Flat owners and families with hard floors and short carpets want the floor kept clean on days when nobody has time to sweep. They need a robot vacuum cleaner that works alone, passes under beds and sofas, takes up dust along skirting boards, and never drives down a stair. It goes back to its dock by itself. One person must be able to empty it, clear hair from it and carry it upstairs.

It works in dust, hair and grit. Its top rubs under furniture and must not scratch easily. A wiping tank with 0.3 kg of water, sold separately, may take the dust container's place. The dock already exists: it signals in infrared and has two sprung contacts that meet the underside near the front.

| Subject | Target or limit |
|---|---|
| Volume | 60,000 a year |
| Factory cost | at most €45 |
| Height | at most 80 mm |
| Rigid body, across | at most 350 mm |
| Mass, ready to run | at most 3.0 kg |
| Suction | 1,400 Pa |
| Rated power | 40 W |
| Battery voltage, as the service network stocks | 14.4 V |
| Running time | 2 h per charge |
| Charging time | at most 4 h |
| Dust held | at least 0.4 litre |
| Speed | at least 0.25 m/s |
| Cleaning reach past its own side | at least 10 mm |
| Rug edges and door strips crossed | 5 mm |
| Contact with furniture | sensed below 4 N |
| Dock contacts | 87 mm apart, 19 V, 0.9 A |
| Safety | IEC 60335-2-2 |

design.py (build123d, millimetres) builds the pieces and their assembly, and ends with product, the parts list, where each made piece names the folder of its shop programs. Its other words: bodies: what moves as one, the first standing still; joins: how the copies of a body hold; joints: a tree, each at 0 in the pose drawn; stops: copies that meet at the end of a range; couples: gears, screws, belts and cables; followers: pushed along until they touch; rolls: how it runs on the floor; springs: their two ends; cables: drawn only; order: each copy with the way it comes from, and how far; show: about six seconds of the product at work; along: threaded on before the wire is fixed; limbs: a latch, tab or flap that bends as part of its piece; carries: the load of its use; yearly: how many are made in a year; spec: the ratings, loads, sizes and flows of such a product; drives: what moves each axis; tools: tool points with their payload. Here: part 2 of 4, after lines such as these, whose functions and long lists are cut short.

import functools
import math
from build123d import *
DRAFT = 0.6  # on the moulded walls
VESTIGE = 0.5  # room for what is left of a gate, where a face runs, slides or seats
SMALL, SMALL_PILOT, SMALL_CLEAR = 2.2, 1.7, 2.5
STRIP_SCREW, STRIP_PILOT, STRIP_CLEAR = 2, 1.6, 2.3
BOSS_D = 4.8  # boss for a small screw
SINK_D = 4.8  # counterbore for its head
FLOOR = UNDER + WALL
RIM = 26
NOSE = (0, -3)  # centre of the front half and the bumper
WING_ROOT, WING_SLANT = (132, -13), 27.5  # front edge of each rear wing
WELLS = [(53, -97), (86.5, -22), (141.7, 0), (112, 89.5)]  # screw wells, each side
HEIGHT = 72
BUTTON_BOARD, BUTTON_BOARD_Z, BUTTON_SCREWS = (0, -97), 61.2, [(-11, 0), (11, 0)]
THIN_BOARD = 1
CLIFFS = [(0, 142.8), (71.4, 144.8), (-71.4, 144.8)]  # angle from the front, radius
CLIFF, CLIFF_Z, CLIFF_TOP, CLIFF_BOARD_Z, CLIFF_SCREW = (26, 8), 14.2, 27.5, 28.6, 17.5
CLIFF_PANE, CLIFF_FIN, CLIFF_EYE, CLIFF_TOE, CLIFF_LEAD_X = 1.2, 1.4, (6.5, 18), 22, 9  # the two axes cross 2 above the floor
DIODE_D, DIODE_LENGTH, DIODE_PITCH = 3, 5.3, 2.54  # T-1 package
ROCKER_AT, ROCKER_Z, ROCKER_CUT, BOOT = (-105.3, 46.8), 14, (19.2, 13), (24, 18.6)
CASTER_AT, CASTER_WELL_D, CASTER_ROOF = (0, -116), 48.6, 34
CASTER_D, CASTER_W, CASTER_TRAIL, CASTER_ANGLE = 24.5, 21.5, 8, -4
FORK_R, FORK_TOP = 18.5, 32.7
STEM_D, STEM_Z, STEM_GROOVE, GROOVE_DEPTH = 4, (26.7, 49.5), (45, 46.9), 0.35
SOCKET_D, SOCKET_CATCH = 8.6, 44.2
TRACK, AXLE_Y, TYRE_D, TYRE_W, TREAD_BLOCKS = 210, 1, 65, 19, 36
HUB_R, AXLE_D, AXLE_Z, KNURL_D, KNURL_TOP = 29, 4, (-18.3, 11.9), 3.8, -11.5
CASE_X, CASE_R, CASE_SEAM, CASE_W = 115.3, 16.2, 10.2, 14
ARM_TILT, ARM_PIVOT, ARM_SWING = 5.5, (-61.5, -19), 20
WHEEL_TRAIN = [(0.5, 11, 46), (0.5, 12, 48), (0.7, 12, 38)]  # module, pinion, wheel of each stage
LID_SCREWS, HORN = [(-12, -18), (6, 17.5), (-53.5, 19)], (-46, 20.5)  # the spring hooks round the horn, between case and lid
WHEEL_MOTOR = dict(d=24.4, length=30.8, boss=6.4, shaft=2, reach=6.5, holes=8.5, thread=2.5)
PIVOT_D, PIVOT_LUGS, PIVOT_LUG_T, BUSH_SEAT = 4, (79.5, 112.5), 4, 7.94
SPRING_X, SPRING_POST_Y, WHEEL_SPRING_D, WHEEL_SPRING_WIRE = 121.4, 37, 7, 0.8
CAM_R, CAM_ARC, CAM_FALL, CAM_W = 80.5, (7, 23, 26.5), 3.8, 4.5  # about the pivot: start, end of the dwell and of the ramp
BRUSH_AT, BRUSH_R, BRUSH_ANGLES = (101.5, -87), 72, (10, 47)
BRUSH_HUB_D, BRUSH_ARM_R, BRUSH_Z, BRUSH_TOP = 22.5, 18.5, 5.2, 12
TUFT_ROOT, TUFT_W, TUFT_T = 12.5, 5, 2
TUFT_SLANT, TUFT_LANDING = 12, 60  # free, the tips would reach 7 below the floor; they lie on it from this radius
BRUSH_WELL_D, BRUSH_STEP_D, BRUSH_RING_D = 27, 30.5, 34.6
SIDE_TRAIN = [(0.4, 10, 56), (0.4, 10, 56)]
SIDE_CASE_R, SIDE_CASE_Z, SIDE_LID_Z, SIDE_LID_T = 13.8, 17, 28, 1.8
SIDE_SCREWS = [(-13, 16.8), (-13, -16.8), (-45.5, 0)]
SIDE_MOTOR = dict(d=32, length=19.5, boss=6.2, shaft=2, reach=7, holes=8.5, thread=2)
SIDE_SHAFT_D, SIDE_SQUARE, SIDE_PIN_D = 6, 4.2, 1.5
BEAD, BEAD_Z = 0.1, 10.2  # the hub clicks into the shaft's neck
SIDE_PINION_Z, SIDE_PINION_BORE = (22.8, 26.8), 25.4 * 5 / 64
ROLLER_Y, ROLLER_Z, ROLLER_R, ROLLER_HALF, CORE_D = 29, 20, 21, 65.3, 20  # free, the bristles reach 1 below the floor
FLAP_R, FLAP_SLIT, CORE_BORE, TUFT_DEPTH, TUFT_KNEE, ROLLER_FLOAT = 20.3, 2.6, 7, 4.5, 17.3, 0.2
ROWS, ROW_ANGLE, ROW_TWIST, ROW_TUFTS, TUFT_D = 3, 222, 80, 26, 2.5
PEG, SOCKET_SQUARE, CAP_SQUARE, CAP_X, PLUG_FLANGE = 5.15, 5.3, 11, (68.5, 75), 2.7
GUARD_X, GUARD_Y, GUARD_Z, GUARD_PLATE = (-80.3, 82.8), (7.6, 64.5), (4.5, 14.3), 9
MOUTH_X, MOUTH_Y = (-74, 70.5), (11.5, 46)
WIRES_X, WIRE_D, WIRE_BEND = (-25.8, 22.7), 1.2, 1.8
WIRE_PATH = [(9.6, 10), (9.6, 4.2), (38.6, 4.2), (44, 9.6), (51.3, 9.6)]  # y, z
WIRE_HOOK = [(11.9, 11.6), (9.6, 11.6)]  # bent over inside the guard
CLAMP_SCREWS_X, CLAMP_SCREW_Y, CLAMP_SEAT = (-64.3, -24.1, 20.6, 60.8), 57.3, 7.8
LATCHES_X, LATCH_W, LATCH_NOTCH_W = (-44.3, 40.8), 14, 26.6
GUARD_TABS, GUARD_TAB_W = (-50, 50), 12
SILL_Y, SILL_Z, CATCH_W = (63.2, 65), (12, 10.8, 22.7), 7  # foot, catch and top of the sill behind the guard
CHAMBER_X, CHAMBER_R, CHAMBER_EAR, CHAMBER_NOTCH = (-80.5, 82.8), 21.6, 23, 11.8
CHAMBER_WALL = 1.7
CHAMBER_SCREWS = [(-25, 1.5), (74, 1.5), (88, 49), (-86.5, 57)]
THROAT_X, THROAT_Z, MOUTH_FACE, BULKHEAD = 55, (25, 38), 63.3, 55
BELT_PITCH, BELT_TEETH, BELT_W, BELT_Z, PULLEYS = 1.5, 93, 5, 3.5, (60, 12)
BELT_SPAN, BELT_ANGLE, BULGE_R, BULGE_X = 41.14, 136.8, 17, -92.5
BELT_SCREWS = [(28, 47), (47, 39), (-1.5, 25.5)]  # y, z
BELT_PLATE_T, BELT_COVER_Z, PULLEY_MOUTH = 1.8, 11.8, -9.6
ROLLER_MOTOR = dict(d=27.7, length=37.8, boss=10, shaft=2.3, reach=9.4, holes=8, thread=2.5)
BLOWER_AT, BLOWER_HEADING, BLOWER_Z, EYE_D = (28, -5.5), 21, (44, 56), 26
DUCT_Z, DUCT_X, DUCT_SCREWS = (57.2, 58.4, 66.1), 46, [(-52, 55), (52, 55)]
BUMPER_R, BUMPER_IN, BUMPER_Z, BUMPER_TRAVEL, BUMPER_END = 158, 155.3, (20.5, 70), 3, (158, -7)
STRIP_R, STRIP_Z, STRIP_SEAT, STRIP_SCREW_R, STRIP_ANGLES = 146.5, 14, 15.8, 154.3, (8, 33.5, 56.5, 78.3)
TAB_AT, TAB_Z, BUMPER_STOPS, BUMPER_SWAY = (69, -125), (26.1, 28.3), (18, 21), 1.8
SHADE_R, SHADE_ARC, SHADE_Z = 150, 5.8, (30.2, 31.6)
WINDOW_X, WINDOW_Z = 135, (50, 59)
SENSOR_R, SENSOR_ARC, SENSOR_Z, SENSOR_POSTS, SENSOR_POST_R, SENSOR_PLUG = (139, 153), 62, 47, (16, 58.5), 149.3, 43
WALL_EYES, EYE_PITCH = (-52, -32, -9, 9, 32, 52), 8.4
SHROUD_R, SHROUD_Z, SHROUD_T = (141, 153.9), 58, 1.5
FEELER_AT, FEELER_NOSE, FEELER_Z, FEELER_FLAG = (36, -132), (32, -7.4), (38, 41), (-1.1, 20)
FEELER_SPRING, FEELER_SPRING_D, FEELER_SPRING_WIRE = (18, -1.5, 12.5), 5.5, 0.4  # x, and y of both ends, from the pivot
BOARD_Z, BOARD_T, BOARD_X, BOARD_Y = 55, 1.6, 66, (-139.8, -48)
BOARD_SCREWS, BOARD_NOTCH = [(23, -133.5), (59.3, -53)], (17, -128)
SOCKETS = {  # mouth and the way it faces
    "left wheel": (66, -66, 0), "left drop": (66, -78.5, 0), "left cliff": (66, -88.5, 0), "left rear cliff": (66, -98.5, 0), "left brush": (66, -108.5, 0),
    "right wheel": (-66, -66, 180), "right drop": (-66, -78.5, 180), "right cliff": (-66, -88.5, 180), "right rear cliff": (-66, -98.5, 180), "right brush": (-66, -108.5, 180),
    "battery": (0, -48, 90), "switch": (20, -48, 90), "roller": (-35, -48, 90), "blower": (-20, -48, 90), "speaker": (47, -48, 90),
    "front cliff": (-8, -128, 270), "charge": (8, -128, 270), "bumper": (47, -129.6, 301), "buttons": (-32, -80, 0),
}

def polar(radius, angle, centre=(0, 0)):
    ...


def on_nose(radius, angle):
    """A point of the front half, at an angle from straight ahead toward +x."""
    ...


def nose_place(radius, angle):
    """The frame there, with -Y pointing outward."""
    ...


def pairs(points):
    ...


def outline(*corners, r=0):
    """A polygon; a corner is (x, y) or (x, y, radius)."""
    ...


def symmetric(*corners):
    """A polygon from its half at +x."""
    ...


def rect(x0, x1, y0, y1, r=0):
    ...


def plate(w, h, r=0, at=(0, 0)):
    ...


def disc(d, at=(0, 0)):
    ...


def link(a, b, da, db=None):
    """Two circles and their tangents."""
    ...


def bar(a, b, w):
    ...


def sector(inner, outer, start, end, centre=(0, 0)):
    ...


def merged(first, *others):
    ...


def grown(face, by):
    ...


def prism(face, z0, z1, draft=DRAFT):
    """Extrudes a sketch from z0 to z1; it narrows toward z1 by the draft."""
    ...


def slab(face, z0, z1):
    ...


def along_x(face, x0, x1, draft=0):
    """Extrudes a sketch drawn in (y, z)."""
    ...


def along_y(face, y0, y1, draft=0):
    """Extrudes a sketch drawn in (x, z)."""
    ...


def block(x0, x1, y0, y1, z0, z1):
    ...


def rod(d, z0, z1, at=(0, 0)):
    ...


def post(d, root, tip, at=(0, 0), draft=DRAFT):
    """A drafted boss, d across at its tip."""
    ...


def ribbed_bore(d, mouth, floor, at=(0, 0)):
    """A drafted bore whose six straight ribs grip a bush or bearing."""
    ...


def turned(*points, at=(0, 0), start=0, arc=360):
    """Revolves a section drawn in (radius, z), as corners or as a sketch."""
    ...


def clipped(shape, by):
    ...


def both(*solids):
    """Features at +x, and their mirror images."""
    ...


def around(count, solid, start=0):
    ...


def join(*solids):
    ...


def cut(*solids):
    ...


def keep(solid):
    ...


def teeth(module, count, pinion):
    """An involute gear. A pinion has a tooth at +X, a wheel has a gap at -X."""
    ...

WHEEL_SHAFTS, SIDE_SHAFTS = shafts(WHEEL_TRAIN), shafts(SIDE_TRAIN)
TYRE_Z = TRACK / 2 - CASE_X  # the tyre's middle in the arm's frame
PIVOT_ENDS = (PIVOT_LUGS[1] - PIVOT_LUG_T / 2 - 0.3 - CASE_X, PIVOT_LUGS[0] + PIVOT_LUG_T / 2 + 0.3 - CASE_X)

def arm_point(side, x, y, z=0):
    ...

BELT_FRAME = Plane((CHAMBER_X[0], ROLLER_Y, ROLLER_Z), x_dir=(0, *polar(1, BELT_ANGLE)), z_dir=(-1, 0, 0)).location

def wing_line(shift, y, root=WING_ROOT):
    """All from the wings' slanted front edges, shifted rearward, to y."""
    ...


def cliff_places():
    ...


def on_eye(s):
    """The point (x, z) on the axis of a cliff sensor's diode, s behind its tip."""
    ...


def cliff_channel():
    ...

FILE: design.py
def make_cliff_holder():
    """Black: a fin from the board to the outside, and two leaning channels that open to opposite sides."""
    half, low = CLIFF[1] / 2 - 1.3, CLIFF_Z + CLIFF_PANE
    sleeve = (bar(on_eye(-6), on_eye(4.8), DIODE_D + 2.5) & rect(0, 20, low, HEIGHT)).face()
    with BuildPart() as holder:
        join(*both(along_y(sleeve, -half, half)), block(-4, 4, -half, half, low, low + 1.4), block(-CLIFF_FIN / 2, CLIFF_FIN / 2, -half, half, CLIFF_Z, CLIFF_BOARD_Z))
        cut(*around(2, cliff_channel()))
    return holder.part


def make_cliff_diode():
    """It leans in its channel; its leads are bent upright for the board."""
    r, knee = DIODE_D / 2, on_eye((CLIFF_LEAD_X - CLIFF_EYE[0]) / math.sin(math.radians(CLIFF_TOE)))
    lead = merged(bar(on_eye(DIODE_LENGTH - 1), knee, 0.4), plate(0.4, 0.4, at=knee), bar(knee, (CLIFF_LEAD_X, CLIFF_BOARD_Z), 0.4))
    with BuildPart() as diode:
        add(turned((0, 0), (r, 0, r - 0.1), (r, DIODE_LENGTH), (0, DIODE_LENGTH)).moved(Pos(CLIFF_EYE[0], 0, CLIFF_EYE[1]) * Rot(0, CLIFF_TOE, 0)))
        join(*[along_y(lead, k * (DIODE_PITCH / 2 - 0.25), k * (DIODE_PITCH / 2 + 0.15)) for k in (1, -1)])
    return diode.part


def cliff_outline():
    return rect(-CLIFF[0] / 2 - 1.2, CLIFF_SCREW + 3.4, -CLIFF[1] / 2 - 0.8, CLIFF[1] / 2 + 0.05, 1)


def make_cliff_board():
    with BuildPart() as board:
        add(slab(cliff_outline(), 0, THIN_BOARD))
        cut(rod(SMALL_CLEAR, -1, 2, (CLIFF_SCREW, 0)))
    return board.part


def make_switch_boot():
    """In the rocker's frame: it is stretched over the rim."""
    w, h = BOOT
    with BuildPart() as boot:
        add(prism(plate(w, h, 2.2), 0, 3, 2))
        add(prism(plate(19.4, 13.8, 1.6), 3, 6.2, 4))
        cut(slab(plate(21, 15, 1), -1, 1.72), prism(plate(17.8, 12.2, 0.8), 1.7, 5.4, 4))
    return boot.part


def board_outline():
    (front, rear), x = BOARD_Y, BOARD_X
    return symmetric((*BOARD_NOTCH, 2), (BOARD_NOTCH[0], front, 2), (30, front, 2), (x, -118.2, 2), (x, rear, 2))


def main_board_blank():
    with BuildPart() as board:
        add(slab(board_outline(), 0, BOARD_T))
        cut(*[rod(SMALL_CLEAR, -1, 3, at) for at in pairs(BOARD_SCREWS)], *[rod(8.4, -1, 3, at) for at in pairs(WELLS[:1])])
    return board.part


def make_main_board():
    with BuildPart() as board:
        add(main_board_blank())
        cut(*[rod(3, -1, 3, (SOCKETS[name][0], SOCKETS[name][1] - 4.95)) for name in ("battery", "switch", "roller")])  # pegs of the Micro-Fit 3.0 sockets
    return board.part


def button_board_outline():
    return plate(30, 42, 3)


def make_button_board():
    with BuildPart() as board:
        add(slab(button_board_outline(), 0, THIN_BOARD))
        cut(*[rod(SMALL_CLEAR, -1, 3, at) for at in BUTTON_SCREWS])
    return board.part


# Bumper

def bumper_wall(z):
    """Inner and outer radius at a height."""
    lean = (z - BUMPER_Z[0]) * math.tan(math.radians(0.7))
    return BUMPER_IN + lean, BUMPER_R - lean


def ahead_of_wings():
    return wing_line(0, -200, polar(-20, WING_SLANT, BUMPER_END))


def sensor_posts():
    return pairs([on_nose(SENSOR_POST_R, angle) for angle in SENSOR_POSTS])


def strip_screws():
    return pairs([on_nose(STRIP_SCREW_R, angle) for angle in STRIP_ANGLES])


def bumper_tabs():
    """The slotted tab, and the shoe that slides on the chassis' rim."""
    x, y = TAB_AT
    return [outline((x - 7, -155), (x + 7, -155), (x + 7, y + 5.2, 6), (x - 7, y + 5.2, 6)), bar(on_nose(144, 84), on_nose(157, 84), 6)]


def bumper_slot():
    """A vee: it centres the bumper at rest, and turns a knock on the flank into a stroke to the rear."""
    x, y = TAB_AT
    path = symmetric((0.1, 0), (BUMPER_SWAY, -BUMPER_SWAY), (BUMPER_SWAY, -BUMPER_TRAVEL - 0.4))
    return grown(path, BOSS_D / 2 + 0.1).moved(Pos(x, y))


def bumper_shades():
    """They keep daylight and dirt out of the gap beside each cliff sensor."""
    return [sector(SHADE_R, BUMPER_R - 1.2, 270 + angle - SHADE_ARC, 270 + angle + SHADE_ARC, NOSE) for angle, _ in CLIFFS]


def make_bumper():
    low, high = BUMPER_Z
    inner, outer = bumper_wall(high)
    with BuildPart() as bumper:
        add(turned((BUMPER_IN, low), (BUMPER_R, low), (outer, high, 1.2), (inner, high), at=NOSE, start=170, arc=200))
        keep(prism(ahead_of_wings(), low, HEIGHT))
        # Tabs, shoes, posts and bosses
        inside = [post(4.2, low, low + 6.2, on_nose(STRIP_SCREW_R, angle)) for angle in STRIP_ANGLES]
        inside += [slab(face, *TAB_Z) for face in bumper_tabs()]
        for angle in SENSOR_POSTS:
            inside += [post(BOSS_D, TAB_Z[1], SENSOR_Z, on_nose(SENSOR_POST_R, angle)), prism(bar(on_nose(SENSOR_POST_R, angle), on_nose(157, angle), 2), TAB_Z[1], SENSOR_Z - 1)]
        join(*both(*[clipped(solid, rod(2 * BUMPER_R - 2, 0, HEIGHT, NOSE)) for solid in inside]), *[slab(face, *SHADE_Z) for face in bumper_shades()])
        cut(*both(slab(bumper_slot(), 0, TAB_Z[1] + 1)),
            *[prism(disc(STRIP_PILOT - 0.1, at), low, low + 7, -0.7) for at in strip_screws()], *[prism(disc(SMALL_PILOT + 0.05, at), SENSOR_Z, SENSOR_Z - 7, 0.7) for at in sensor_posts()])
        cut(window_opening(-170, -60))
    return bumper.part


def window_opening(y0, y1):
    return along_y(rect(-WINDOW_X, WINDOW_X, *WINDOW_Z), y0, y1)


def make_bumper_window():
    low, high = WINDOW_Z
    half = lambda z, k: [(bumper_wall(z)[0] - 1.4, z + k * 1.35), (bumper_wall(z)[0] - 0.1, z + k * 1.5), (bumper_wall(z)[0] - 0.1, z - k * 0.1), (bumper_wall(z)[1], z - k * 0.25)]
    with BuildPart() as window:
        add(turned(*half(low, -1), *half(high, 1)[::-1], at=NOSE, start=180, arc=180))  # a pane with a flange behind the wall
        keep(block(0.1 - WINDOW_X, WINDOW_X - 0.1, -170, -79.4, 0, HEIGHT))
    return window.part


def strip_notches():
    """The left strip clears two cliff sensors and the side brush over the whole stroke."""
    front, side, _ = cliff_places()
    return [symmetric((17.6, -9, 3), (20, 4)).moved(front), outline((17.2, -7.8, 6), (19.5, 4), (-19.5, 4), (-17.2, -7.8, 3)).moved(side), disc(BRUSH_RING_D + 2 * BUMPER_TRAVEL + 0.6, BRUSH_AT)]


def strip_room():
    """The strip is cored out from above, between its screws and notches."""
    solid = [*[grown(notch, 2) for notch in strip_notches()], *[disc(7.2, at) for at in strip_screws()]]
    bands = [sector(STRIP_R + 2.2, BUMPER_R - 2.2, 270 + start, 270 + end, NOSE).cut(*solid).face() for start, end in ((8, 63), (79, 85.3))]
    return [prism(band, BUMPER_Z[0], STRIP_Z + 2.2, 1) for band in bands]


def make_bumper_strip_left():
    """It reaches below the nose's chamfer, so that it meets any sill that the nose can't ride up."""
    top = BUMPER_Z[0]
    with BuildPart() as strip:
        add(turned((STRIP_R, top), (STRIP_R + 0.1, STRIP_Z + 0.8), (STRIP_R + 0.9, STRIP_Z), (BUMPER_R - 0.9, STRIP_Z), (BUMPER_R - 0.25, STRIP_Z + 0.5), (BUMPER_R - 0.1, top), at=NOSE, start=170, arc=200))
        keep(prism((ahead_of_wings() & rect(0.15, 200, -200, 50)).face(), top, 0))
        cut(*[prism(notch, top, 0, -DRAFT) for notch in strip_notches()], *strip_room())
        add(slab(bar(on_nose(STRIP_R + 4, 10.5), on_nose(BUMPER_R - 2, 10.5), 1.2), STRIP_Z - 0.4, STRIP_Z + 0.5))  # rib
        cut(*[slab(sector(STRIP_R - 1, STRIP_R + 1, 269.2 + angle, 270.8 + angle, NOSE), 0, STRIP_Z + 2.8) for angle in (10.5, 21.5)])  # notches in its inner edge
        cut(*[rod(4.1, 0, STRIP_SEAT, at) for at in strip_screws()], *[prism(disc(STRIP_CLEAR, at), STRIP_SEAT, RIM, -DRAFT) for at in strip_screws()])
    return strip.part


def make_bumper_strip_right():
    return mirror(make_bumper_strip_left(), Plane.YZ)


def sensor_board_outline():
    return sector(*SENSOR_R, 270 - SENSOR_ARC, 270 + SENSOR_ARC, NOSE)


def make_sensor_board():
    with BuildPart() as board:
        add(slab(sensor_board_outline(), 0, THIN_BOARD))
        cut(*[rod(SMALL_CLEAR, -1, 3, at) for at in sensor_posts()])
    return board.part


def shroud_cups(d):
    """The board's screws sit in four cups."""
    return [prism(disc(d, at), SHROUD_Z + SHROUD_T, SENSOR_Z + THIN_BOARD + (SHROUD_T if d < 6 else 0)) for at in sensor_posts()]


def make_sensor_shroud():
    (inner, outer), low = SHROUD_R, SENSOR_Z + THIN_BOARD
    fins = lambda angle, start: [prism(rect(k * EYE_PITCH - 0.7, k * EYE_PITCH + 0.7, 0.4 - outer, -start), SHROUD_Z, low).moved(nose_place(0, angle)) for k in (-1, 0, 1)]
    with BuildPart() as shroud:
        add(slab(merged(sector(SENSOR_POST_R, outer, 210, 330, NOSE), sector(inner, outer, 266, 274, NOSE), *[sector(144.5, outer, 266 + a, 274 + a, NOSE) for a in WALL_EYES]), SHROUD_Z, SHROUD_Z + SHROUD_T))
        join(*[fin for angle in WALL_EYES for fin in fins(angle, 145)], *fins(0, inner + 0.2), *shroud_cups(7.6))
        cut(*shroud_cups(4.9), *[rod(SMALL_CLEAR, 0, HEIGHT, at) for at in sensor_posts()])
    return shroud.part


def make_bumper_arm_left():
    (low, high), (spring_x, spring_y, _) = FEELER_Z, FEELER_SPRING
    nose = (FEELER_AT[0] + FEELER_NOSE[0] - NOSE[0], FEELER_AT[1] + FEELER_NOSE[1] - NOSE[1])
    nose_d = 2 * (bumper_wall(low)[0] - math.hypot(*nose) - 0.02)
    with BuildPart() as arm:
        add(slab(merged(disc(9), link((0, 0), FEELER_NOSE, 6, 4.6), disc(nose_d, FEELER_NOSE), link((0, 0), FEELER_FLAG, 5.6, 4.6), rect(spring_x - 3.5, spring_x + 3.5, -4.5, spring_y)), low, high))
        cut(block(spring_x - 3.5, spring_x + 3.5, spring_y, 5, 0, HEIGHT))  # seat of the spring
        add(slab(rect(spring_x - 1.6, spring_x + 1.6, -4, spring_y + 3, 0.8), low, high))
        add(prism(plate(4, 1.6, at=FEELER_FLAG), high, BOARD_Z - 5))  # the flag leaves the light barrier's beam at half stroke
        cut(rod(BOSS_D + 0.3, 0, HEIGHT))
    return arm.part


def make_bumper_arm_right():
    return mirror(make_bumper_arm_left(), Plane.YZ)


# Drive wheels

def case_outline(inset=0):
    """Round at the axle, square at the motor."""
    r, front, half = CASE_R - inset, WHEEL_SHAFTS[0] - 7 + inset, 14.1 - inset
    round_end = disc(2 * r)
    return merged(round_end, outline((front, half, 6 - inset), (front, -half, 6 - inset), polar(r, -92.3), polar(r, 92.3)))


def case_ears():
    ears = [link((x, y), (min(x, x * 0.6), math.copysign(10, y)), 5.4, 8) for x, y in [*LID_SCREWS[:2], HORN]]
    return [*ears, link(LID_SCREWS[2], (HORN[0] - 2, 10), 5.4, 9), bar(LID_SCREWS[2], HORN, 5)]


def drop_cam():
    """It holds the switch's lever down until the wheel has dropped three quarters of its way."""
    start, dwell, end = (angle + ARM_TILT for angle in CAM_ARC)
    at = lambda r, angle: polar(r, angle, ARM_PIVOT)
    flank = Edge.make_three_point_arc(at(CAM_R, start), at(CAM_R, (start + dwell) / 2), at(CAM_R, dwell))
    return Face(Wire([flank, *Wire.make_polygon([at(CAM_R, dwell), at(CAM_R - CAM_FALL, end), (-9, 12), (0, 0), at(CAM_R, start)], close=False).edges()]))


def make_wheel_case_left():
    motor, first, second, _ = WHEEL_SHAFTS
    at = (motor, 0)
    near, far = PIVOT_ENDS
    cradle = WHEEL_MOTOR["d"] / 2 + 0.2
    with BuildPart() as case:
        add(slab(merged(case_outline(), disc(2 * cradle + 3.8, at), *case_ears(), drop_cam()), 0, 2))
        add(prism(case_outline(), 2, CASE_SEAM, 1))
        add(prism(drop_cam().cut(grown(drop_cam(), -1.6)).face(), 2, CAM_W))  # the cam's rim stays under the lever, however the arm floats
        join(*[post(5, 2, CASE_SEAM, ear, 1.2) for ear in [*LID_SCREWS, HORN]])
        cut(prism(case_outline(1.6), 2, CASE_SEAM + 1, -1))
        add(prism(sector(cradle, cradle + 1.9, 150, 300, at), 0, -17))  # cradles the motor and carries the pivot
        add(prism(sector(cradle + 0.4, cradle + 2.3, 196, 269, at), near, 2, 2))
        add(prism(disc(11.4, ARM_PIVOT), near, far))
        join(*[prism(bar(ARM_PIVOT, polar(cradle + 1, angle, at), 2), near, -17) for angle in (208, 256)])
        add(post(11.4, 0, KNURL_TOP + 0.3, draft=1))  # holds both bushes
        join(*around(4, clipped(along_y(outline((4.6, 0.5), (CASE_R - 1, 0.5), (CASE_R - 1, -0.5), (4.6, -9.5)), -2, 2), prism(rect(0, 20, -0.8, 0.8), 0.5, -10))))  # gussets
        join(rod(4.6, 1, 2.6, (first, 0)), post(4.4, 1, 5.5 - VESTIGE, (second, 0), 1.5), rod(3.4, 1, 5.5, (second, 0)))  # the step clears the second gear's gate
        cut(rod(PIVOT_D + 0.15, far, near, ARM_PIVOT), prism(disc(7.2, ARM_PIVOT), far, near - 2.4, 1.5), ribbed_bore(BUSH_SEAT, far, far + 4, ARM_PIVOT),
            ribbed_bore(BUSH_SEAT, 2, -2), ribbed_bore(BUSH_SEAT, KNURL_TOP + 0.3, KNURL_TOP + 4.3), prism(disc(6.8), KNURL_TOP, 0, 1.5))
        cut(rod(1.975, 1, 6, (first, 0)), rod(1.975, 1.7, 6, (second, 0)), rod(WHEEL_MOTOR["boss"] + 0.1, -1, 3, at),
            *[rod(2.8, -1, 3, (motor, k * WHEEL_MOTOR["holes"])) for k in (1, -1)], *[prism(disc(SMALL_PILOT + 0.1, ear), CASE_SEAM, CASE_SEAM - 7.5, 1) for ear in [*LID_SCREWS, HORN]])
    return case.part


def make_wheel_case_right():
    return mirror(make_wheel_case_left(), Plane.XZ)


def make_wheel_lid_left():
    _, first, second, _ = WHEEL_SHAFTS
    inside = CASE_W - 1.7
    with BuildPart() as lid:
        add(prism(case_outline(), CASE_SEAM, CASE_W))
        fillet(lid.faces().sort_by(Axis.Z)[-1].edges(), 1)
        add(slab(merged(case_outline(0.5), *case_ears()), CASE_SEAM, CASE_SEAM + 1.9))
        cut(slab(case_outline(1.55), CASE_SEAM - 1, inside))
        cut(rod(11, CASE_SEAM, inside + VESTIGE))  # clears the gate on the axle gear's hub
        join(post(4.4, inside + 1, 8.7, (first, 0)), rod(5, inside + 0.5, CASE_W + 0.8, (second, 0)))
        cut(rod(2.04, 8, 13.1, (first, 0)), rod(2.04, 8, 13.8, (second, 0)), *[rod(SMALL_CLEAR, 0, 20, ear) for ear in LID_SCREWS], *[rod(4.4, CASE_SEAM + 1.9, 20, ear) for ear in LID_SCREWS])
    return lid.part


def make_wheel_lid_right():
    return mirror(make_wheel_lid_left(), Plane.XZ)


def make_wheel_pinion():
    module, count, _ = WHEEL_TRAIN[0]
    with BuildPart() as pinion:
        add(slab(teeth(module, count, True), 2.3, 5.6))
        cut(rod(WHEEL_MOTOR["shaft"] - 0.04, 0, 10))
    return pinion.part


def compound_gear(first, second, levels, bore):
    """The wheel of one stage, on which the pinion of the next stands."""
    with BuildPart() as gear:
        add(slab(teeth(first[0], first[2], False), levels[0], levels[1]))
        add(slab(teeth(second[0], second[1], True), levels[1], levels[2]))
        cut(rod(bore, min(levels) - 1, max(levels) + 1))
    return gear.part


def make_wheel_first_gear():
    return compound_gear(WHEEL_TRAIN[0], WHEEL_TRAIN[1], (2.7, 5.2, 8.55), 2.12)


def make_wheel_second_gear():
    return compound_gear(WHEEL_TRAIN[1], WHEEL_TRAIN[2], (5.6, 8.3, 12.15), 2.12)


def hexagon(flats):
    return outline(*[polar(flats / math.sqrt(3), 60 * k) for k in range(6)])


def make_wheel_output_gear():
    module, _, count = WHEEL_TRAIN[2]
    with BuildPart() as gear:
        add(slab(teeth(module, count, False), 8.75, 12.05))
        add(post(7.6, 9, 2.15))
        cut(slab(disc(20).cut(disc(11)).face(), 10.9, 13))
        cut(rod(AXLE_D + 0.02, 0, 13), slab(hexagon(6.05), AXLE_Z[1] - 2, 13))
    return gear.part


def make_wheel_axle():
    low, high = AXLE_Z
    with BuildPart() as axle:
        add(turned((0, low), (KNURL_D / 2 - 0.3, low), (KNURL_D / 2, low + 0.5), (KNURL_D / 2, KNURL_TOP - 0.2), (AXLE_D / 2 - 0.015, KNURL_TOP), (AXLE_D / 2 - 0.015, high - 2), (0, high - 2)))
        add(slab(hexagon(6), high - 2, high))
    return axle.part


def make_wheel_hub():
    """About the tyre's middle; the plain face looks inboard."""
    half, boss = TYRE_W / 2, KNURL_TOP - TYRE_Z + 0.1
    with BuildPart() as hub:
        add(turned((0, -half), (3.4, -half), (3.4, 0.3 - half), (4, 0.3 - half), (4, -half), (24, -half), (24, 0.3 - half), (24.8, 0.3 - half), (24.8, -half), (HUB_R, -half), (HUB_R - 0.2, half), (HUB_R - 1.9, half),
                   (HUB_R - 2.1, 2 - half), (4.5, 2 - half), (4.4, boss), (0, boss)))
        join(*around(6, prism(rect(4, HUB_R - 1.2, -0.7, 0.7), 1 - half, boss - 1.4)))
        cut(rod(KNURL_D - 0.03, AXLE_Z[0] - TYRE_Z, half))
    return hub.part


def make_tyre():
    r, half, pitch = TYRE_D / 2, TYRE_W / 2, 360 / TREAD_BLOCKS
    with BuildPart() as tyre:
        add(turned((HUB_R, -half), (r - 1.4, -half), (r - 1.25, 0), (r - 1.4, half), (HUB_R - 0.2, half)))
        for way, start in ((1, 270), (-1, 270 + pitch / 2)):  # two staggered rows of blocks
            join(*around(TREAD_BLOCKS, prism(outline((r - 2, -1.9), (r, -1.55), (r, 1.55), (r - 2, 1.9)), 0, way * (half - 0.2)), start))
    return tyre.part


def spring_tube(outer, wire, length):
    with BuildPart() as spring:
        add(slab(disc(outer).cut(disc(outer - 2 * wire)).face(), 0, length))
    return spring.part


WHEEL_SPRING_ENDS = (arm_point(1, *HORN).Y - 2.6, SPRING_POST_Y + BOSS_D / 2)  # the hooks bear on the far sides of horn and post


def make_wheel_spring():
    return spring_tube(WHEEL_SPRING_D, WHEEL_SPRING_WIRE, WHEEL_SPRING_ENDS[1] - WHEEL_SPRING_ENDS[0])


# Side brushes

def side_outline(inset=0):
    return link((SIDE_SHAFTS[0], 0), (0, 0), 2 * (SIDE_CASE_R - inset))


def side_flange():
    return merged(side_outline(-0.1), *[link((x, y), (x + 6 * (y == 0), y * 0.7), 5.4, 7) for x, y in SIDE_SCREWS])


def make_side_case():
    seat = SIDE_CASE_Z + 1.5
    with BuildPart() as case:
        add(prism(side_outline(), SIDE_LID_Z, SIDE_CASE_Z, 1))
        add(slab(side_flange(), SIDE_LID_Z - SIDE_LID_T, SIDE_LID_Z))
        cut(prism(side_outline(1.45), SIDE_LID_Z + 1, seat, 1))
        join(post(SIDE_SHAFT_D + 4, seat, BRUSH_TOP + 1.1), rod(SIDE_SHAFT_D + 3, seat - 1, seat + 0.3), rod(4, SIDE_CASE_Z - 0.3, seat + 0.3, (SIDE_SHAFTS[1], 0)))
        cut(prism(disc(SIDE_SHAFT_D + 0.25), BRUSH_TOP + 1, seat + 0.4, 0.7), rod(SIDE_PIN_D - 0.025, 0, RIM, (SIDE_SHAFTS[1], 0)), *[rod(SMALL_CLEAR, RIM - 1, RIM + 5, at) for at in SIDE_SCREWS])
    return case.part


def make_side_lid():
    motor, first, _ = SIDE_SHAFTS
    with BuildPart() as lid:
        add(slab(side_flange(), SIDE_LID_Z, SIDE_LID_Z + SIDE_LID_T))
        add(slab(side_outline(1.65).cut(side_outline(2.8), plate(8, 40, at=(motor, 0))).faces().sort_by(SortBy.AREA)[-1], SIDE_LID_Z - 1.2, SIDE_LID_Z))  # lip
        join(rod(4.4, 25.7, SIDE_LID_Z, (first, 0)), rod(5.4, 25.9, SIDE_LID_Z))
        cut(rod(SIDE_PIN_D + 0.04, 25, SIDE_LID_Z + 0.85, (first, 0)), rod(2.75, 25, SIDE_LID_Z + 0.8), rod(SIDE_MOTOR["boss"] + 0.1, 25, 35, (motor, 0)),
            *[rod(2.3, 25, 35, (motor, k * SIDE_MOTOR["holes"])) for k in (1, -1)], *[rod(SMALL_CLEAR, 25, 35, at) for at in SIDE_SCREWS])
        cut(rod(1.7, 25, 35))  # clears the gate on the end of the shaft gear's journal
    return lid.part

def make_side_pinion():
    module, count, _ = SIDE_TRAIN[0]
    with BuildPart() as pinion:
        add(slab(teeth(module, count, True), *SIDE_PINION_Z))
        cut(rod(SIDE_PINION_BORE, 20, 30))
    return pinion.part


def make_side_first_gear():
    return compound_gear(SIDE_TRAIN[0], SIDE_TRAIN[1], (25.55, 23, 18.9), SIDE_PIN_D + 0.12)


def hub_beads(more=0):
    """Two ridges across the square socket, with a ramp on each side."""
    flat = SIDE_SQUARE / 2 - more
    bead = outline((flat + 0.3, BEAD_Z - 1.3), (flat + 0.3, BEAD_Z + 1.5), (flat - BEAD, BEAD_Z + 0.3), (flat - BEAD, BEAD_Z - 0.4))
    return both(along_y(bead, -3, 3))


def make_side_output_gear():
    module, _, count = SIDE_TRAIN[1]
    with BuildPart() as gear:
        add(slab(teeth(module, count, False), 18.9, 22.4))
        join(prism(disc(SIDE_SHAFT_D), 19, BRUSH_TOP, 0.7), rod(2.6, 22, SIDE_LID_Z + 0.65), prism(plate(SIDE_SQUARE + 0.04, SIDE_SQUARE + 0.04, 0.8), BRUSH_TOP, BRUSH_Z + 1.3))
        cut(slab(disc(17.6).cut(disc(8)).face(), 20.9, 23), prism(disc(2.1), BRUSH_Z, 20), *hub_beads(0.01))
    return gear.part


def make_felt_washer():
    with BuildPart() as washer:
        add(slab(disc(14).cut(disc(SIDE_SHAFT_D + 0.4)).face(), BRUSH_TOP + 0.05, BRUSH_TOP + 1.05))
    return washer.part


def tuft_z(r):
    """The middle of a tuft where it runs straight, sloping toward the floor."""
    return BRUSH_Z - (r - BRUSH_ARM_R) * math.tan(math.radians(TUFT_SLANT))


def tuft_root(end):
    return along_y(outline(*[(r, tuft_z(r) + k * TUFT_T / 2) for r, k in ((TUFT_ROOT, -1), (end, -1), (end, 1), (TUFT_ROOT, 1))]), -TUFT_W / 2, TUFT_W / 2)


def make_brush_hub():
    r, low = BRUSH_HUB_D / 2, BRUSH_Z - 2.2
    with BuildPart() as hub:
        add(turned((0, low - 0.6), (r - 4, low - 0.4), (r - 0.1, low + 0.3, 1.2), (r, BRUSH_Z), (r - 0.1, BRUSH_TOP - 2.5), (r - 1.6, BRUSH_TOP - 2.5), (r - 1.7, low + 1.8), (4.4, low + 1.4), (4.3, BRUSH_TOP), (0, BRUSH_TOP)))
        arm = outline((r - 2.2, -5.7), (BRUSH_ARM_R, -3.7, 0.5), (BRUSH_ARM_R, 3.7, 0.5), (r - 2.2, 5.7)).cut(disc(2 * r - 3)).face()
        slope = along_y(outline((8, 0), (20, 0), (20, tuft_z(20) + 2.1), (8, tuft_z(8) + 2.1)), -7, 7)
        join(*around(3, slab(arm, low, BRUSH_Z)), *around(3, clipped(prism(arm, BRUSH_Z, BRUSH_TOP), slope)))
        cut(*around(3, tuft_root(BRUSH_ARM_R + 1)), slab(plate(SIDE_SQUARE - 0.05, SIDE_SQUARE - 0.05, 0.5), BRUSH_Z + 0.6, RIM))
        join(*hub_beads())
    return hub.part


def make_brush_tuft():
    start, lying = BRUSH_ARM_R + 0.5, 0.7
    length = BRUSH_R - start
    sweep = lambda z: [Edge.make_tangent_arc((start, tuft_z(start) + z), polar(1, -TUFT_SLANT), (TUFT_LANDING, lying + z)), Edge.make_line((TUFT_LANDING, lying + z), (BRUSH_R + 1, lying + z))]
    with BuildPart() as tuft:
        add(tuft_root(start + 1))
        for count, low, high, spread in ((7, -0.05, 0.8, 4.7), (6, -0.8, 0.05, 4)):
            pitch, corners = (TUFT_W - 0.2) / count, []
            for k in range(count):
                root, tip = (k - (count - 1) / 2) * pitch, (2 * k / (count - 1) - 1) * spread
                corners += [(6 if k else 0, root - pitch / 2), (length - abs(tip) * 0.1, tip - 0.42), (length - abs(tip) * 0.1, tip + 0.42)]
            under, over = Wire(sweep(low)), Wire(sweep(high))
            side = Face(Wire([*under.edges(), *over.edges(), *[Edge.make_line(under @ t, over @ t) for t in (0, 1)]]))
            add(clipped(slab(outline(*corners, (0, TUFT_W / 2 - 0.1)), -5, BRUSH_TOP).moved(Pos(start, 0)), along_y(side, -8, 8)))
    return tuft.part


# Caster

def make_caster_fork():
    axle, hood = CASTER_D / 2, CASTER_D + 1
    bowl = lambda t: turned((0, 5 + t), (FORK_R - t - 0.45, 5 + t, 13 - t), (FORK_R - t, hood + 1.6 + max(t, 0)), (0, hood + 1.6 + max(t, 0)), start=90)
    bay = lambda t: prism(rect(-CASTER_W / 2 - 0.7 - t, CASTER_W / 2 + 0.7 + t, CASTER_TRAIL - axle - 0.8 - t, 30, 2 + t), 0, hood + t)
    with BuildPart() as fork:
        add(bowl(0))
        join(*[clipped(block(x - 0.6, x + 0.6, -FORK_R - 1, -6.5, 0, hood + 1.6), bowl(-0.5)) for x in (-6.5, 0, 6.5)])  # ribs
        cut(bowl(1.7).cut(bay(1.6), prism(rect(-30, 30, CASTER_TRAIL - 4, 30), 0, FORK_TOP)))
        cheek = clipped(prism(rect(CASTER_W / 2 + 0.5, FORK_R, CASTER_TRAIL - 3.6, CASTER_TRAIL + 3.6), hood + 1.6, axle - 2.6), prism(disc(2 * FORK_R - 0.8), hood + 1.6, 0, 1))
        join(*both(cheek), post(STEM_D + 5, hood, FORK_TOP))
        cut(bay(0), rod(STEM_D - 0.08, STEM_Z[0], HEIGHT), along_x(link((CASTER_TRAIL, axle), (CASTER_TRAIL, 0), 2.46), -15.1, 15.1))
    return fork.part


def make_caster_roller():
    r, half = CASTER_D / 2, CASTER_W / 2
    crown = Edge.make_three_point_arc((r - 2.3, -half), (r, 0), (r - 2.3, half))
    side = [(r - 3.6, half), (r - 3.8, 0.8), (3.4, 0.8), (3.2, half), (1.46, half)]  # cored from both ends
    with BuildPart() as roller:
        add(turned(Face(Wire([crown, *Wire.make_polygon([(r - 2.3, half), *side, (1.33, 0), *[(x, -z) for x, z in side[::-1]], (r - 2.3, -half)], close=False).edges()]))))
    return roller.part


def make_caster_stem():
    (low, high), (g0, g1), r = STEM_Z, STEM_GROOVE, STEM_D / 2
    with BuildPart() as stem:
        add(turned((0, low), (r - 0.3, low), (r, low + 0.5), (r, g0), (r - GROOVE_DEPTH, g0), (r - GROOVE_DEPTH, g1), (r, g1), (r, high - 1.2), (r - 0.6, high), (0, high)))
    return stem.part


def socket_groove():
    return prism(rect(3.45, 9, -1.15, 1.15), SOCKET_CATCH, FORK_TOP - 20, -DRAFT)


def make_caster_socket():
    (g0, g1), r, low = STEM_GROOVE, SOCKET_D / 2 - 0.06, FORK_TOP + 0.1
    barb = outline((2.6, g0 - 7), (3.6, g0 - 7), (3.6, SOCKET_CATCH), (r + 0.5, SOCKET_CATCH), (r + 0.5, SOCKET_CATCH + 0.5), (2.9, g1 - 0.1), (2.6, g1 - 0.1))
    with BuildPart() as socket:
        add(turned((2.35, low), (r + 2, low), (r + 2, CASTER_ROOF), (r, CASTER_ROOF), (r - 0.05, g0 - 6.2), (3.2, g0 - 6), (3.1, g1 - 0.1), (2.12, g1 - 0.1), (1.72, g1 - 0.5), (1.72, g0 + 0.9), (2.03, g0 + 0.2), (2.17, low + 0.3)))
        join(*around(4, along_y(barb, -1.1, 1.1), 45))
        cut(*around(4, socket_groove(), 45), *[prism(plate(*size), g1, g0 - 7.5) for size in ((1.3, 12), (12, 1.3))])  # four fingers hook over the chassis; their ramps let the stem in and out
    return socket.part


# Main roller, in its own frame: Z along the axis

def tuft_places():
    pitch = (WIRES_X[1] - WIRES_X[0]) / 10
    places = []
    for row in range(ROWS):
        for k in range(ROW_TUFTS):
            z = WIRES_X[0] + (k - 7.5) * pitch
            places.append(Pos(0, 0, z) * Rot(0, 0, ROW_ANGLE + 360 * row / ROWS + ROW_TWIST * abs(z) / ROLLER_HALF) * Rot(0, 90, 0))
    return places


def roller_blank():
    """A thick tube, so that each tuft hole has a floor."""
    with BuildPart() as core:
        add(slab(disc(CORE_D).cut(disc(CORE_BORE)).face(), -ROLLER_HALF, ROLLER_HALF))
    return core.part


def make_roller_core():
    r, point = TUFT_D / 2, TUFT_D / 2 / math.tan(math.radians(59))
    hole = turned((0, CORE_D / 2 - TUFT_DEPTH - point), (r, CORE_D / 2 - TUFT_DEPTH), (r, CORE_D), (0, CORE_D))
    with BuildPart() as core:
        add(roller_blank())
        cut(*[hole.moved(place) for place in tuft_places()])
    return core.part


def make_roller_drive_plug():
    """Its shoulder stops on the pulley, and keeps the flaps' slits on the guard's wires."""
    r, end, spigot = CORE_D / 2, -ROLLER_HALF, CORE_BORE / 2
    shoulder = CHAMBER_X[0] - PULLEY_MOUTH + ROLLER_FLOAT
    with BuildPart() as plug:
        add(turned((0, shoulder), (3.8, shoulder), (4.4, shoulder + 0.6), (4.5, end - PLUG_FLANGE), (r + 1.6, end - PLUG_FLANGE), (r + 1.6, end), (spigot + 0.02, end), (spigot - 0.06, end + 7), (1.9, end + 7), (1.7, shoulder + 2), (0, shoulder + 2)))
        add(prism(plate(PEG, PEG, 0.9).moved(Rot(0, 0, 45)), shoulder, end - 10, 4.5))  # tapered, so that the roller tilts in
    return plug.part


def make_roller_tuft():
    root, r, bent = CORE_D / 2 + 0.3, TUFT_D / 2 + 0.02, ROLLER_Z + 0.15
    trail = math.degrees(math.acos((TUFT_KNEE ** 2 + bent ** 2 - (ROLLER_R - TUFT_KNEE) ** 2) / (2 * TUFT_KNEE * bent)))
    sections = [Wire.make_circle(r, Plane.XY.offset(root)), Wire.make_ellipse(1.5, 2.2, Plane.XY.offset(TUFT_KNEE)), Wire.make_ellipse(1.6, 2.7, Plane.XY.offset(bent)).moved(Rot(trail, 0, 0))]
    with BuildPart() as tuft:
        add(rod(2 * r, CORE_D / 2 - TUFT_DEPTH, root))
        add(Solid.make_loft(sections, ruled=True))
    return tuft.part


def make_roller_flaps():
    r, end = CORE_D / 2, ROLLER_HALF
    section = merged(sector(r, r + 1.2, -43, 43), outline((r + 0.5, -1), (FLAP_R, -0.55), (FLAP_R, 0.55), (r + 0.5, 1))).moved(Rot(0, 0, ROW_ANGLE + 180 / ROWS))
    half = Solid.extrude_linear_with_rotation(section, (0, 0, 0), (0, 0, end - 1.6), ROW_TWIST * (end - 1.6) / end)
    with BuildPart() as flaps:
        join(*around(ROWS, half), *around(ROWS, half.mirror(Plane.XY)))
        join(*[slab(disc(2 * r + 2.8).cut(disc(2 * r)).face(), k * (end - 1.6), k * end) for k in (1, -1)])
        cut(*[slab(disc(50).cut(disc(27.6)).face(), x - FLAP_SLIT / 2, x + FLAP_SLIT / 2) for x in WIRES_X])  # the guard's wires pass here
    return flaps.part


def make_roller_plug():
    r, end, collar = CORE_D / 2, ROLLER_HALF, CAP_X[0] - ROLLER_FLOAT / 2  # the collar runs on the bush
    with BuildPart() as plug:
        add(turned((1.48, collar), (2.8, collar), (2.8, end + PLUG_FLANGE), (r + 1.6, end + PLUG_FLANGE), (r + 1.6, end), (CORE_BORE / 2 + 0.02, end), (CORE_BORE / 2 - 0.06, end - 7), (1.48, end - 7)))
    return plug.part


def make_roller_cap():
    x0, x1 = CAP_X
    with BuildPart() as cap:
        add(rod(24, x0, x0 + 1.8))
        add(prism(plate(CAP_SQUARE, CAP_SQUARE, 1.5), x0 + 1, x1))
        cut(ribbed_bore(5.94, x0, x0 + 4), rod(3.6, x0, x1 - 1.2))
    return cap.part


def chamber_room(x0, x1, r=CHAMBER_R):
    low = GUARD_Z[1] - 1
    return along_x(merged(disc(2 * r, (ROLLER_Y, ROLLER_Z)), outline((ROLLER_Y - r, ROLLER_Z), (ROLLER_Y + r, ROLLER_Z), (ROLLER_Y + r + 0.25, low - 20), (ROLLER_Y - r - 0.25, low - 20))), x0, x1)


def throat_room():
    return along_y(rect(-THROAT_X, THROAT_X, *THROAT_Z, 2), MOUTH_FACE, ROLLER_Y + 3, DRAFT)


def make_chamber():
    (x0, x1), r, low = CHAMBER_X, CHAMBER_R + CHAMBER_WALL, GUARD_Z[1] + 0.2
    arc = Edge.make_three_point_arc((ROLLER_Y - r, CHAMBER_EAR), (ROLLER_Y, ROLLER_Z + r), (ROLLER_Y + r, CHAMBER_EAR))
    hood = Face(Wire([arc, *Wire.make_polygon([(ROLLER_Y + r, CHAMBER_EAR), (ROLLER_Y + r - 0.1, low), (ROLLER_Y - r + 0.1, low), (ROLLER_Y - r, CHAMBER_EAR)], close=False).edges()]))
    with BuildPart() as chamber:
        add(along_x(hood, x0, x1))
        cut(along_y(outline((x1, CHAMBER_EAR), (x1 - 0.3, 50), (x1 + 5, 50), (x1 + 5, 0), (x1 - 0.25, 0)), 0, 70))
        add(clipped(prism(rect(-THROAT_X - 2.1, THROAT_X + 2.1, ROLLER_Y, 70), CHAMBER_EAR, THROAT_Z[1] + 2), block(-99, 99, 0, MOUTH_FACE, 0, 99)))
        add(clipped(prism(rect(-THROAT_X - 3.4, THROAT_X + 3.4, MOUTH_FACE - 2.2, 70), CHAMBER_EAR, BULKHEAD), block(-99, 99, 0, MOUTH_FACE, 0, 99)))  # bears the gasket and closes the bay
        roots = [(-25, 7), (74, 7), (78, 49), (-76, 50)]
        join(*[slab(link(at, root, 6.4, 9), CHAMBER_EAR, CHAMBER_EAR + 2) for at, root in zip(CHAMBER_SCREWS, roots)])
        join(*[post(BOSS_D, THROAT_Z[1] + 1, DUCT_Z[0], at) for at in DUCT_SCREWS])
        join(*[along_x(outline((y - 2.7, z - 9), (y + 2.7, z - 9), (y + 2.5, z + 2.5, 2.2), (y - 2.5, z + 2.5, 2.2)), x0, x0 + 7) for y, z in BELT_SCREWS[:2]])
        cut(clipped(chamber_room(x0, x1), prism(rect(x0 + 2, x1 - 2.1, -20, 80), low, 50)), along_y(outline((x0 - 5, CHAMBER_EAR), (x0, CHAMBER_EAR), (x0 + 0.25, 0), (x0 - 5, 0)), 0, 53),
            chamber_room(x0, x0 + 3, CHAMBER_NOTCH))  # the belt plate's boss comes through this notch
        add(clipped(prism(rect(71.4, 74, 0, 60), ROLLER_Z + CHAMBER_R, low), along_x(disc(2 * CHAMBER_R + 1.6, (ROLLER_Y, ROLLER_Z)), 60, 80)))  # seat of the idle cap
        cut(throat_room(), prism(plate(6, CAP_SQUARE + 0.3, at=(72.7, ROLLER_Y)), ROLLER_Z + CAP_SQUARE / 2 + 0.1, 0, -DRAFT))
        cut(*[rod(SMALL_CLEAR, CHAMBER_EAR - 1, CHAMBER_EAR + 3, at) for at in CHAMBER_SCREWS], *[rod(SMALL_PILOT, DUCT_Z[0] - 7.8, HEIGHT, at) for at in DUCT_SCREWS],
            *[along_x(disc(SMALL_PILOT, at), x0 - 1, x0 + 5.8) for at in BELT_SCREWS[:2]])
    return chamber.part


# Belt drive

def in_belt_frame(y, z):
    point = (BELT_FRAME.inverse() * Pos(CHAMBER_X[0], y, z)).position
    return point.X, point.Y


def belt_outline(inset=0):
    return link((0, 0), (BELT_SPAN, 0), 2 * (BULGE_R - inset), 2 * (12.8 - inset))


def below_floor(level):
    return block(-200, 0, -50, 100, -20, level).moved(BELT_FRAME.inverse())


def belt_flange():
    ears = [in_belt_frame(*at) for at in BELT_SCREWS]
    return merged(belt_outline(), *[link(ear, (max(ear[0], 0), ear[1] * 0.3), 5.6, 9) for ear in ears])


def make_belt_plate():
    motor, third = (BELT_SPAN, 0), in_belt_frame(*BELT_SCREWS[2])
    with BuildPart() as side:
        add(slab(merged(belt_flange(), link((0, 0), motor, 24, ROLLER_MOTOR["d"])), 0, BELT_PLATE_T))
        cut(below_floor(FLOOR + 0.3).cut(rod(2 * BULGE_R - 4, -5, 5)))
        join(post(23, 0, -10), post(BOSS_D, 0, -6, third, 1.2))
        cut(ribbed_bore(18.94, BELT_PLATE_T, BELT_PLATE_T - 5), prism(disc(17.6), 0, -8.4, 1), rod(11, -11, 0), rod(ROLLER_MOTOR["boss"] + 0.05, -1, 3, motor),  # the motor's boss sets the belt's span
            *[rod(2.8, -1, 3, (BELT_SPAN, k * ROLLER_MOTOR["holes"])) for k in (1, -1)],
            *[rod(SMALL_CLEAR, -1, 3, in_belt_frame(*at)) for at in BELT_SCREWS[:2]], prism(disc(SMALL_PILOT + 0.1, third), BELT_PLATE_T, -7, 1))
    return side.part


def make_belt_cover():
    inside = BELT_COVER_Z - 1.7
    with BuildPart() as cover:
        add(prism(belt_outline(), BELT_PLATE_T, BELT_COVER_Z, 1.2))
        add(slab(belt_flange(), BELT_PLATE_T, BELT_PLATE_T + 1.7))
        cut(prism(belt_outline(1.45), BELT_PLATE_T - 1, inside, 1.2), below_floor(FLOOR + 0.9), block(-200, 0, 35.2, 100, 0, ROCKER_Z + 2.3).moved(BELT_FRAME.inverse()))
        add(rod(5, inside - 1, inside + 1))  # the gate on the pulley's hub runs outside this boss
        cut(rod(3.12, 0, BELT_COVER_Z + 1), *[rod(SMALL_CLEAR, 0, 5, in_belt_frame(*at)) for at in BELT_SCREWS])
    return cover.part


BELT_R = [count * BELT_PITCH / (2 * math.pi) for count in PULLEYS]
BELT_SLANT = math.asin((BELT_R[0] - BELT_R[1]) / BELT_SPAN)
BELT_RUN = BELT_SPAN * math.cos(BELT_SLANT)
BELT_LAND, BELT_BACK, BELT_TOOTH = 0.19, 0.35, (0.45, 0.25, 0.5)  # a tooth's half widths at root and tip, and its height


def on_belt(s, h):
    """The point s along the belt, clockwise from the large pulley, and h outside the pitch line."""
    (r1, r2), a = BELT_R, BELT_SLANT
    if s < BELT_RUN:
        return (r1 + h) * math.sin(a) + s * math.cos(a), (r1 + h) * math.cos(a) - s * math.sin(a)
    if (s := s - BELT_RUN) < r2 * (math.pi - 2 * a):
        return polar(r2 + h, math.degrees(math.pi / 2 - a - s / r2), (BELT_SPAN, 0))
    if (s := s - r2 * (math.pi - 2 * a)) < BELT_RUN:
        return BELT_SPAN + (r2 + h) * math.sin(a) - s * math.cos(a), -(r2 + h) * math.cos(a) - s * math.sin(a)
    return polar(r1 + h, math.degrees(a - math.pi / 2 - (s - BELT_RUN) / r1))


def make_belt():
    root, tip, high = BELT_TOOTH
    inside = [on_belt((k + 0.5) * BELT_PITCH + u, -BELT_LAND - h) for k in range(BELT_TEETH) for u, h in ((-root, 0), (-tip, high), (tip, high), (root, 0))]
    with BuildPart() as belt:
        add(slab(link((0, 0), (BELT_SPAN, 0), *[2 * (r + BELT_BACK) for r in BELT_R]).cut(outline(*inside)).face(), BELT_Z, BELT_Z + BELT_W))
    return belt.part


def pulley_teeth(which):
    (root, tip, high), r, count = BELT_TOOTH, BELT_R[which], PULLEYS[which]
    first = math.pi / 2 - BELT_SLANT + (BELT_PITCH / 2 if which == 0 else BELT_RUN - BELT_PITCH / 2) / r
    groove = ((-root - 0.02, 0.02), (-tip - 0.03, high + 0.05), (tip + 0.03, high + 0.05), (root + 0.02, 0.02))
    return outline(*[polar(r - BELT_LAND - h, math.degrees(first + (k * BELT_PITCH + u) / r)) for k in range(count) for u, h in groove])


def make_large_pulley():
    top = BELT_Z + BELT_W + 0.3
    with BuildPart() as pulley:
        join(prism(disc(9.9), BELT_PLATE_T - 4.4, PULLEY_MOUTH, 1), rod(10.04, BELT_PLATE_T - 4.4, BELT_PLATE_T), rod(12, BELT_PLATE_T, 2.4), rod(2 * BELT_R[0] + 1, 2.4, BELT_Z - 0.15), slab(pulley_teeth(0), BELT_Z - 0.15, top))
        cut(prism(disc(23.4).cut(disc(8)).face(), top, 4.4), rod(2.95, -3, top + 1), prism(plate(SOCKET_SQUARE, SOCKET_SQUARE, 0.6).moved(Rot(0, 0, BELT_ANGLE + 45)), -10, -3, 1))
    return pulley.part


def make_small_pulley():
    top = BELT_Z + BELT_W + 0.15
    with BuildPart() as pulley:
        join(slab(pulley_teeth(1), BELT_Z - 0.5, top), rod(7.4, top, top + 0.9))
        cut(rod(ROLLER_MOTOR["shaft"] - 0.04, 0, 12))
    return pulley.part


# Guard

def bent_wire(corners):
    with BuildPart() as wire:
        with BuildLine() as path:
            FilletPolyline(*[(0, y, z) for y, z in corners], radius=WIRE_BEND)
        with BuildSketch(Plane(path.line @ 0, z_dir=path.line % 0)):
            Circle(WIRE_D / 2)
        sweep(path=path.line)
    return wire.part


def make_guard_wire():
    return bent_wire(WIRE_HOOK + WIRE_PATH[1:])


def latch_room(x):
    level, plan = SILL_Z[0] - 0.2, plate(LATCH_W, 20, at=(x, SILL_Y[0]))
    return prism(plan, level, RIM, 1).fuse(slab(plan, 0, level))


def bristle_room():
    return along_x(disc(2 * ROLLER_R + 0.4, (ROLLER_Y, ROLLER_Z)), -ROLLER_HALF, ROLLER_HALF)


def make_guard():
    (x0, x1), (y0, y1), (low, top), seat = GUARD_X, GUARD_Y, GUARD_Z, GUARD_PLATE
    sill, back = SILL_Y[0], SILL_Y[0] - 0.3
    with BuildPart() as guard:
        add(along_x(outline((y0, top), (y0 + 0.06, 9), (12, low), (48, low), (y1 - 0.08, 7.6), (y1, SILL_Z[0] - 0.2), (back, SILL_Z[0] - 0.2), (back, top)), x0, x1))
        keep(prism(rect(x0, x1, y0 - 1, y1 + 1), top, 0))
        cut(clipped(along_x(outline((y0 + 1.7, top + 1), (y0 + 1.8, 9.8), (12.8, low + 2), (47.2, low + 2), (47.2, seat + 2), (50.2, top), (50.2, top + 1)), x0, x1), prism(rect(x0 + 1.6, x1 - 1.6, 0, 70), top + 1, 0)),
            prism(rect(x0 + 1.6, x1 - 1.6, 52, back - 1.6), top + 1, seat + 2),
            *[clipped(along_x(outline((40, low + 2), (48, low + 2), (back, seat + 0.3), (back, top + 1), (40, top + 1)), x0, x1), prism(rect(*ends, 40, back - 1.6), top + 1, 0))
              for ends in ((x0 + 1.6, MOUTH_X[0] - 1.5), (MOUTH_X[1] + 1.5, x1 - 1.6))])
        cut(slab(rect(*MOUTH_X, *MOUTH_Y), 0, top), block(*MOUTH_X, MOUTH_Y[1] - 1, 47.2, 0, top), prism(rect(*MOUTH_X, MOUTH_Y[1] - 1, 70), seat, 0, -DRAFT))
        cut(along_x(disc(23.8, (ROLLER_Y, ROLLER_Z)), x0 - 1, MOUTH_X[0]), *[prism(rect(x - LATCH_NOTCH_W / 2, x + LATCH_NOTCH_W / 2, 59.7, 70), top + 1, 0) for x in LATCHES_X])
        cut(bristle_room())
        cut(*[block(x - 1.5, x + 1.5, 22, 42, 0, low + 0.4) for x in (x0 + 3.4, x1 - 3.6)])
        # Latches, tabs, bosses and the saddle of the idle cap
        spring = outline((58.2, seat + 1), (59.7, seat + 1), (59.85, 20.4), (61.3, 20.4), (61.5, 6.4), (62.75, 6.4), (62.55, 21.8, 1.2), (58.45, 21.8, 1.2))
        barb = outline((62, SILL_Z[1] + 0.1), (sill + 0.75, SILL_Z[1] + 0.1), (sill + 0.75, SILL_Z[1] + 0.7), (62, SILL_Z[1] + 4.5))
        for x in LATCHES_X:
            join(clipped(along_x(spring, x - LATCH_W, x + LATCH_W), latch_room(x)), along_x(barb, x - CATCH_W / 2, x + CATCH_W / 2), *[block(x + k * 5.6 - 1, x + k * 5.6 + 1, 62, y1, 6.4, 8.4) for k in (1, -1)])
        join(*[block(x - GUARD_TAB_W / 2, x + GUARD_TAB_W / 2, y0 - 2, y0 + 1, FLOOR + 0.15, top) for x in GUARD_TABS],
             *[post(BOSS_D, seat + 1, top + 1.5, (x, CLAMP_SCREW_Y), 1.2) for x in CLAMP_SCREWS_X], *[rod(3.4, 7.4, WIRE_PATH[0][1], (x, WIRE_PATH[0][0])) for x in WIRES_X],
             prism(plate(2.4, CAP_SQUARE - 1, at=(72.7, ROLLER_Y)), low + 1, ROLLER_Z - CAP_SQUARE / 2 - 0.05), prism(plate(2, 9, at=(CAP_X[1] + 1.2, ROLLER_Y)), low + 1, ROLLER_Z - 1))
        cut(*[rod(SMALL_PILOT, 0, RIM, (x, CLAMP_SCREW_Y)) for x in CLAMP_SCREWS_X], *[rod(WIRE_D + 0.12, 0, 11, (x, WIRE_PATH[0][0])) for x in WIRES_X],
            *[block(x - 0.7, x + 0.7, 45, WIRE_PATH[-1][0] + 0.2, 0, WIRE_PATH[-1][1] + WIRE_D / 2) for x in WIRES_X], *[block(x - 0.7, x + 0.7, 9, 13, 0, 6.4) for x in WIRES_X])
    return guard.part


def make_lip_clamp():
    x0, x1, seat = MOUTH_X[0] + 0.2, MOUTH_X[1] - 0.2, GUARD_PLATE
    chevron = outline((0, 1.6), (1.6, -0.5), (2.8, -0.5), (0, 3.2), (-2.8, -0.5), (-1.6, -0.5))
    with BuildPart() as clamp:
        add(along_x(outline((47.4, GUARD_Z[0] + 0.2), (48.4, GUARD_Z[0] + 0.2), (GUARD_Y[1], 7.6), (GUARD_Y[1], seat), (52.6, seat), (52.6, seat - 2), (51, seat - 2), (51, seat - 0.85), (47.36, seat - 0.85)), x0, x1))
        cut(*[block(x - LATCH_NOTCH_W / 2, x + LATCH_NOTCH_W / 2, 59.7, 70, 0, RIM) for x in LATCHES_X],
            *[rod(SINK_D, 0, CLAMP_SEAT, (x, CLAMP_SCREW_Y)) for x in CLAMP_SCREWS_X], *[rod(SMALL_CLEAR, 0, RIM, (x, CLAMP_SCREW_Y)) for x in CLAMP_SCREWS_X],
            *[slab(chevron.moved(Pos(x, 53)), 0, 6.4) for x in LATCHES_X])
    return clamp.part


LIP_SECTION = [(52.4, GUARD_PLATE), (46.2, GUARD_PLATE), (44.3, 0.2), (45.3, 0.2), (47, GUARD_PLATE - 1), (51.1, GUARD_PLATE - 1), (51.1, GUARD_PLATE - 1.9), (52.4, GUARD_PLATE - 1.9)]
LIP_X = (MOUTH_X[0] + 0.4, MOUTH_X[1] - 0.4)


def make_lip():
    with BuildPart() as lip:
        add(along_x(outline(*LIP_SECTION), *LIP_X))
    return lip.part


# Ducts and gaskets

def funnel(inset=0, end=MOUTH_FACE):
    """From the blower's eye to the bin's outlet."""
    r, (x, y) = EYE_D / 2 + 6 - inset, BLOWER_AT
    mouth = DUCT_X + 1.6 - inset
    return merged(disc(2 * r, BLOWER_AT), outline(polar(r, 222, BLOWER_AT), (x, y), polar(r, 0, BLOWER_AT), (mouth, 46), (mouth, end), (-mouth, end), (-mouth, 46 + 0.4 * inset, 6)))


def make_intake_floor():
    low, high, _ = DUCT_Z
    with BuildPart() as floor:
        add(slab(merged(funnel(-1.2), *[link(at, (at[0] * 0.8, at[1]), 7, 10) for at in DUCT_SCREWS]), low, high))
        add(slab(funnel(-1.2).cut(funnel(-0.1, 70), *[disc(7, at) for at in DUCT_SCREWS]).faces().sort_by(SortBy.AREA)[-1], high, high + 1))  # locates the shell
        add(block(-DUCT_X - 2, DUCT_X + 2, MOUTH_FACE - 1.4, MOUTH_FACE, low - 1.8, low))
        cut(rod(EYE_D, 0, HEIGHT, BLOWER_AT), *[rod(SMALL_CLEAR, 0, HEIGHT, at) for at in DUCT_SCREWS])
    return floor.part


def make_intake_shell():
    _, low, high = DUCT_Z
    with BuildPart() as shell:
        add(prism(funnel(0, 70), low, high))
        cut(prism(funnel(1.6, 75), low - 1, high - 1.5), block(-60, 60, MOUTH_FACE, 80, 0, HEIGHT))
    return shell.part
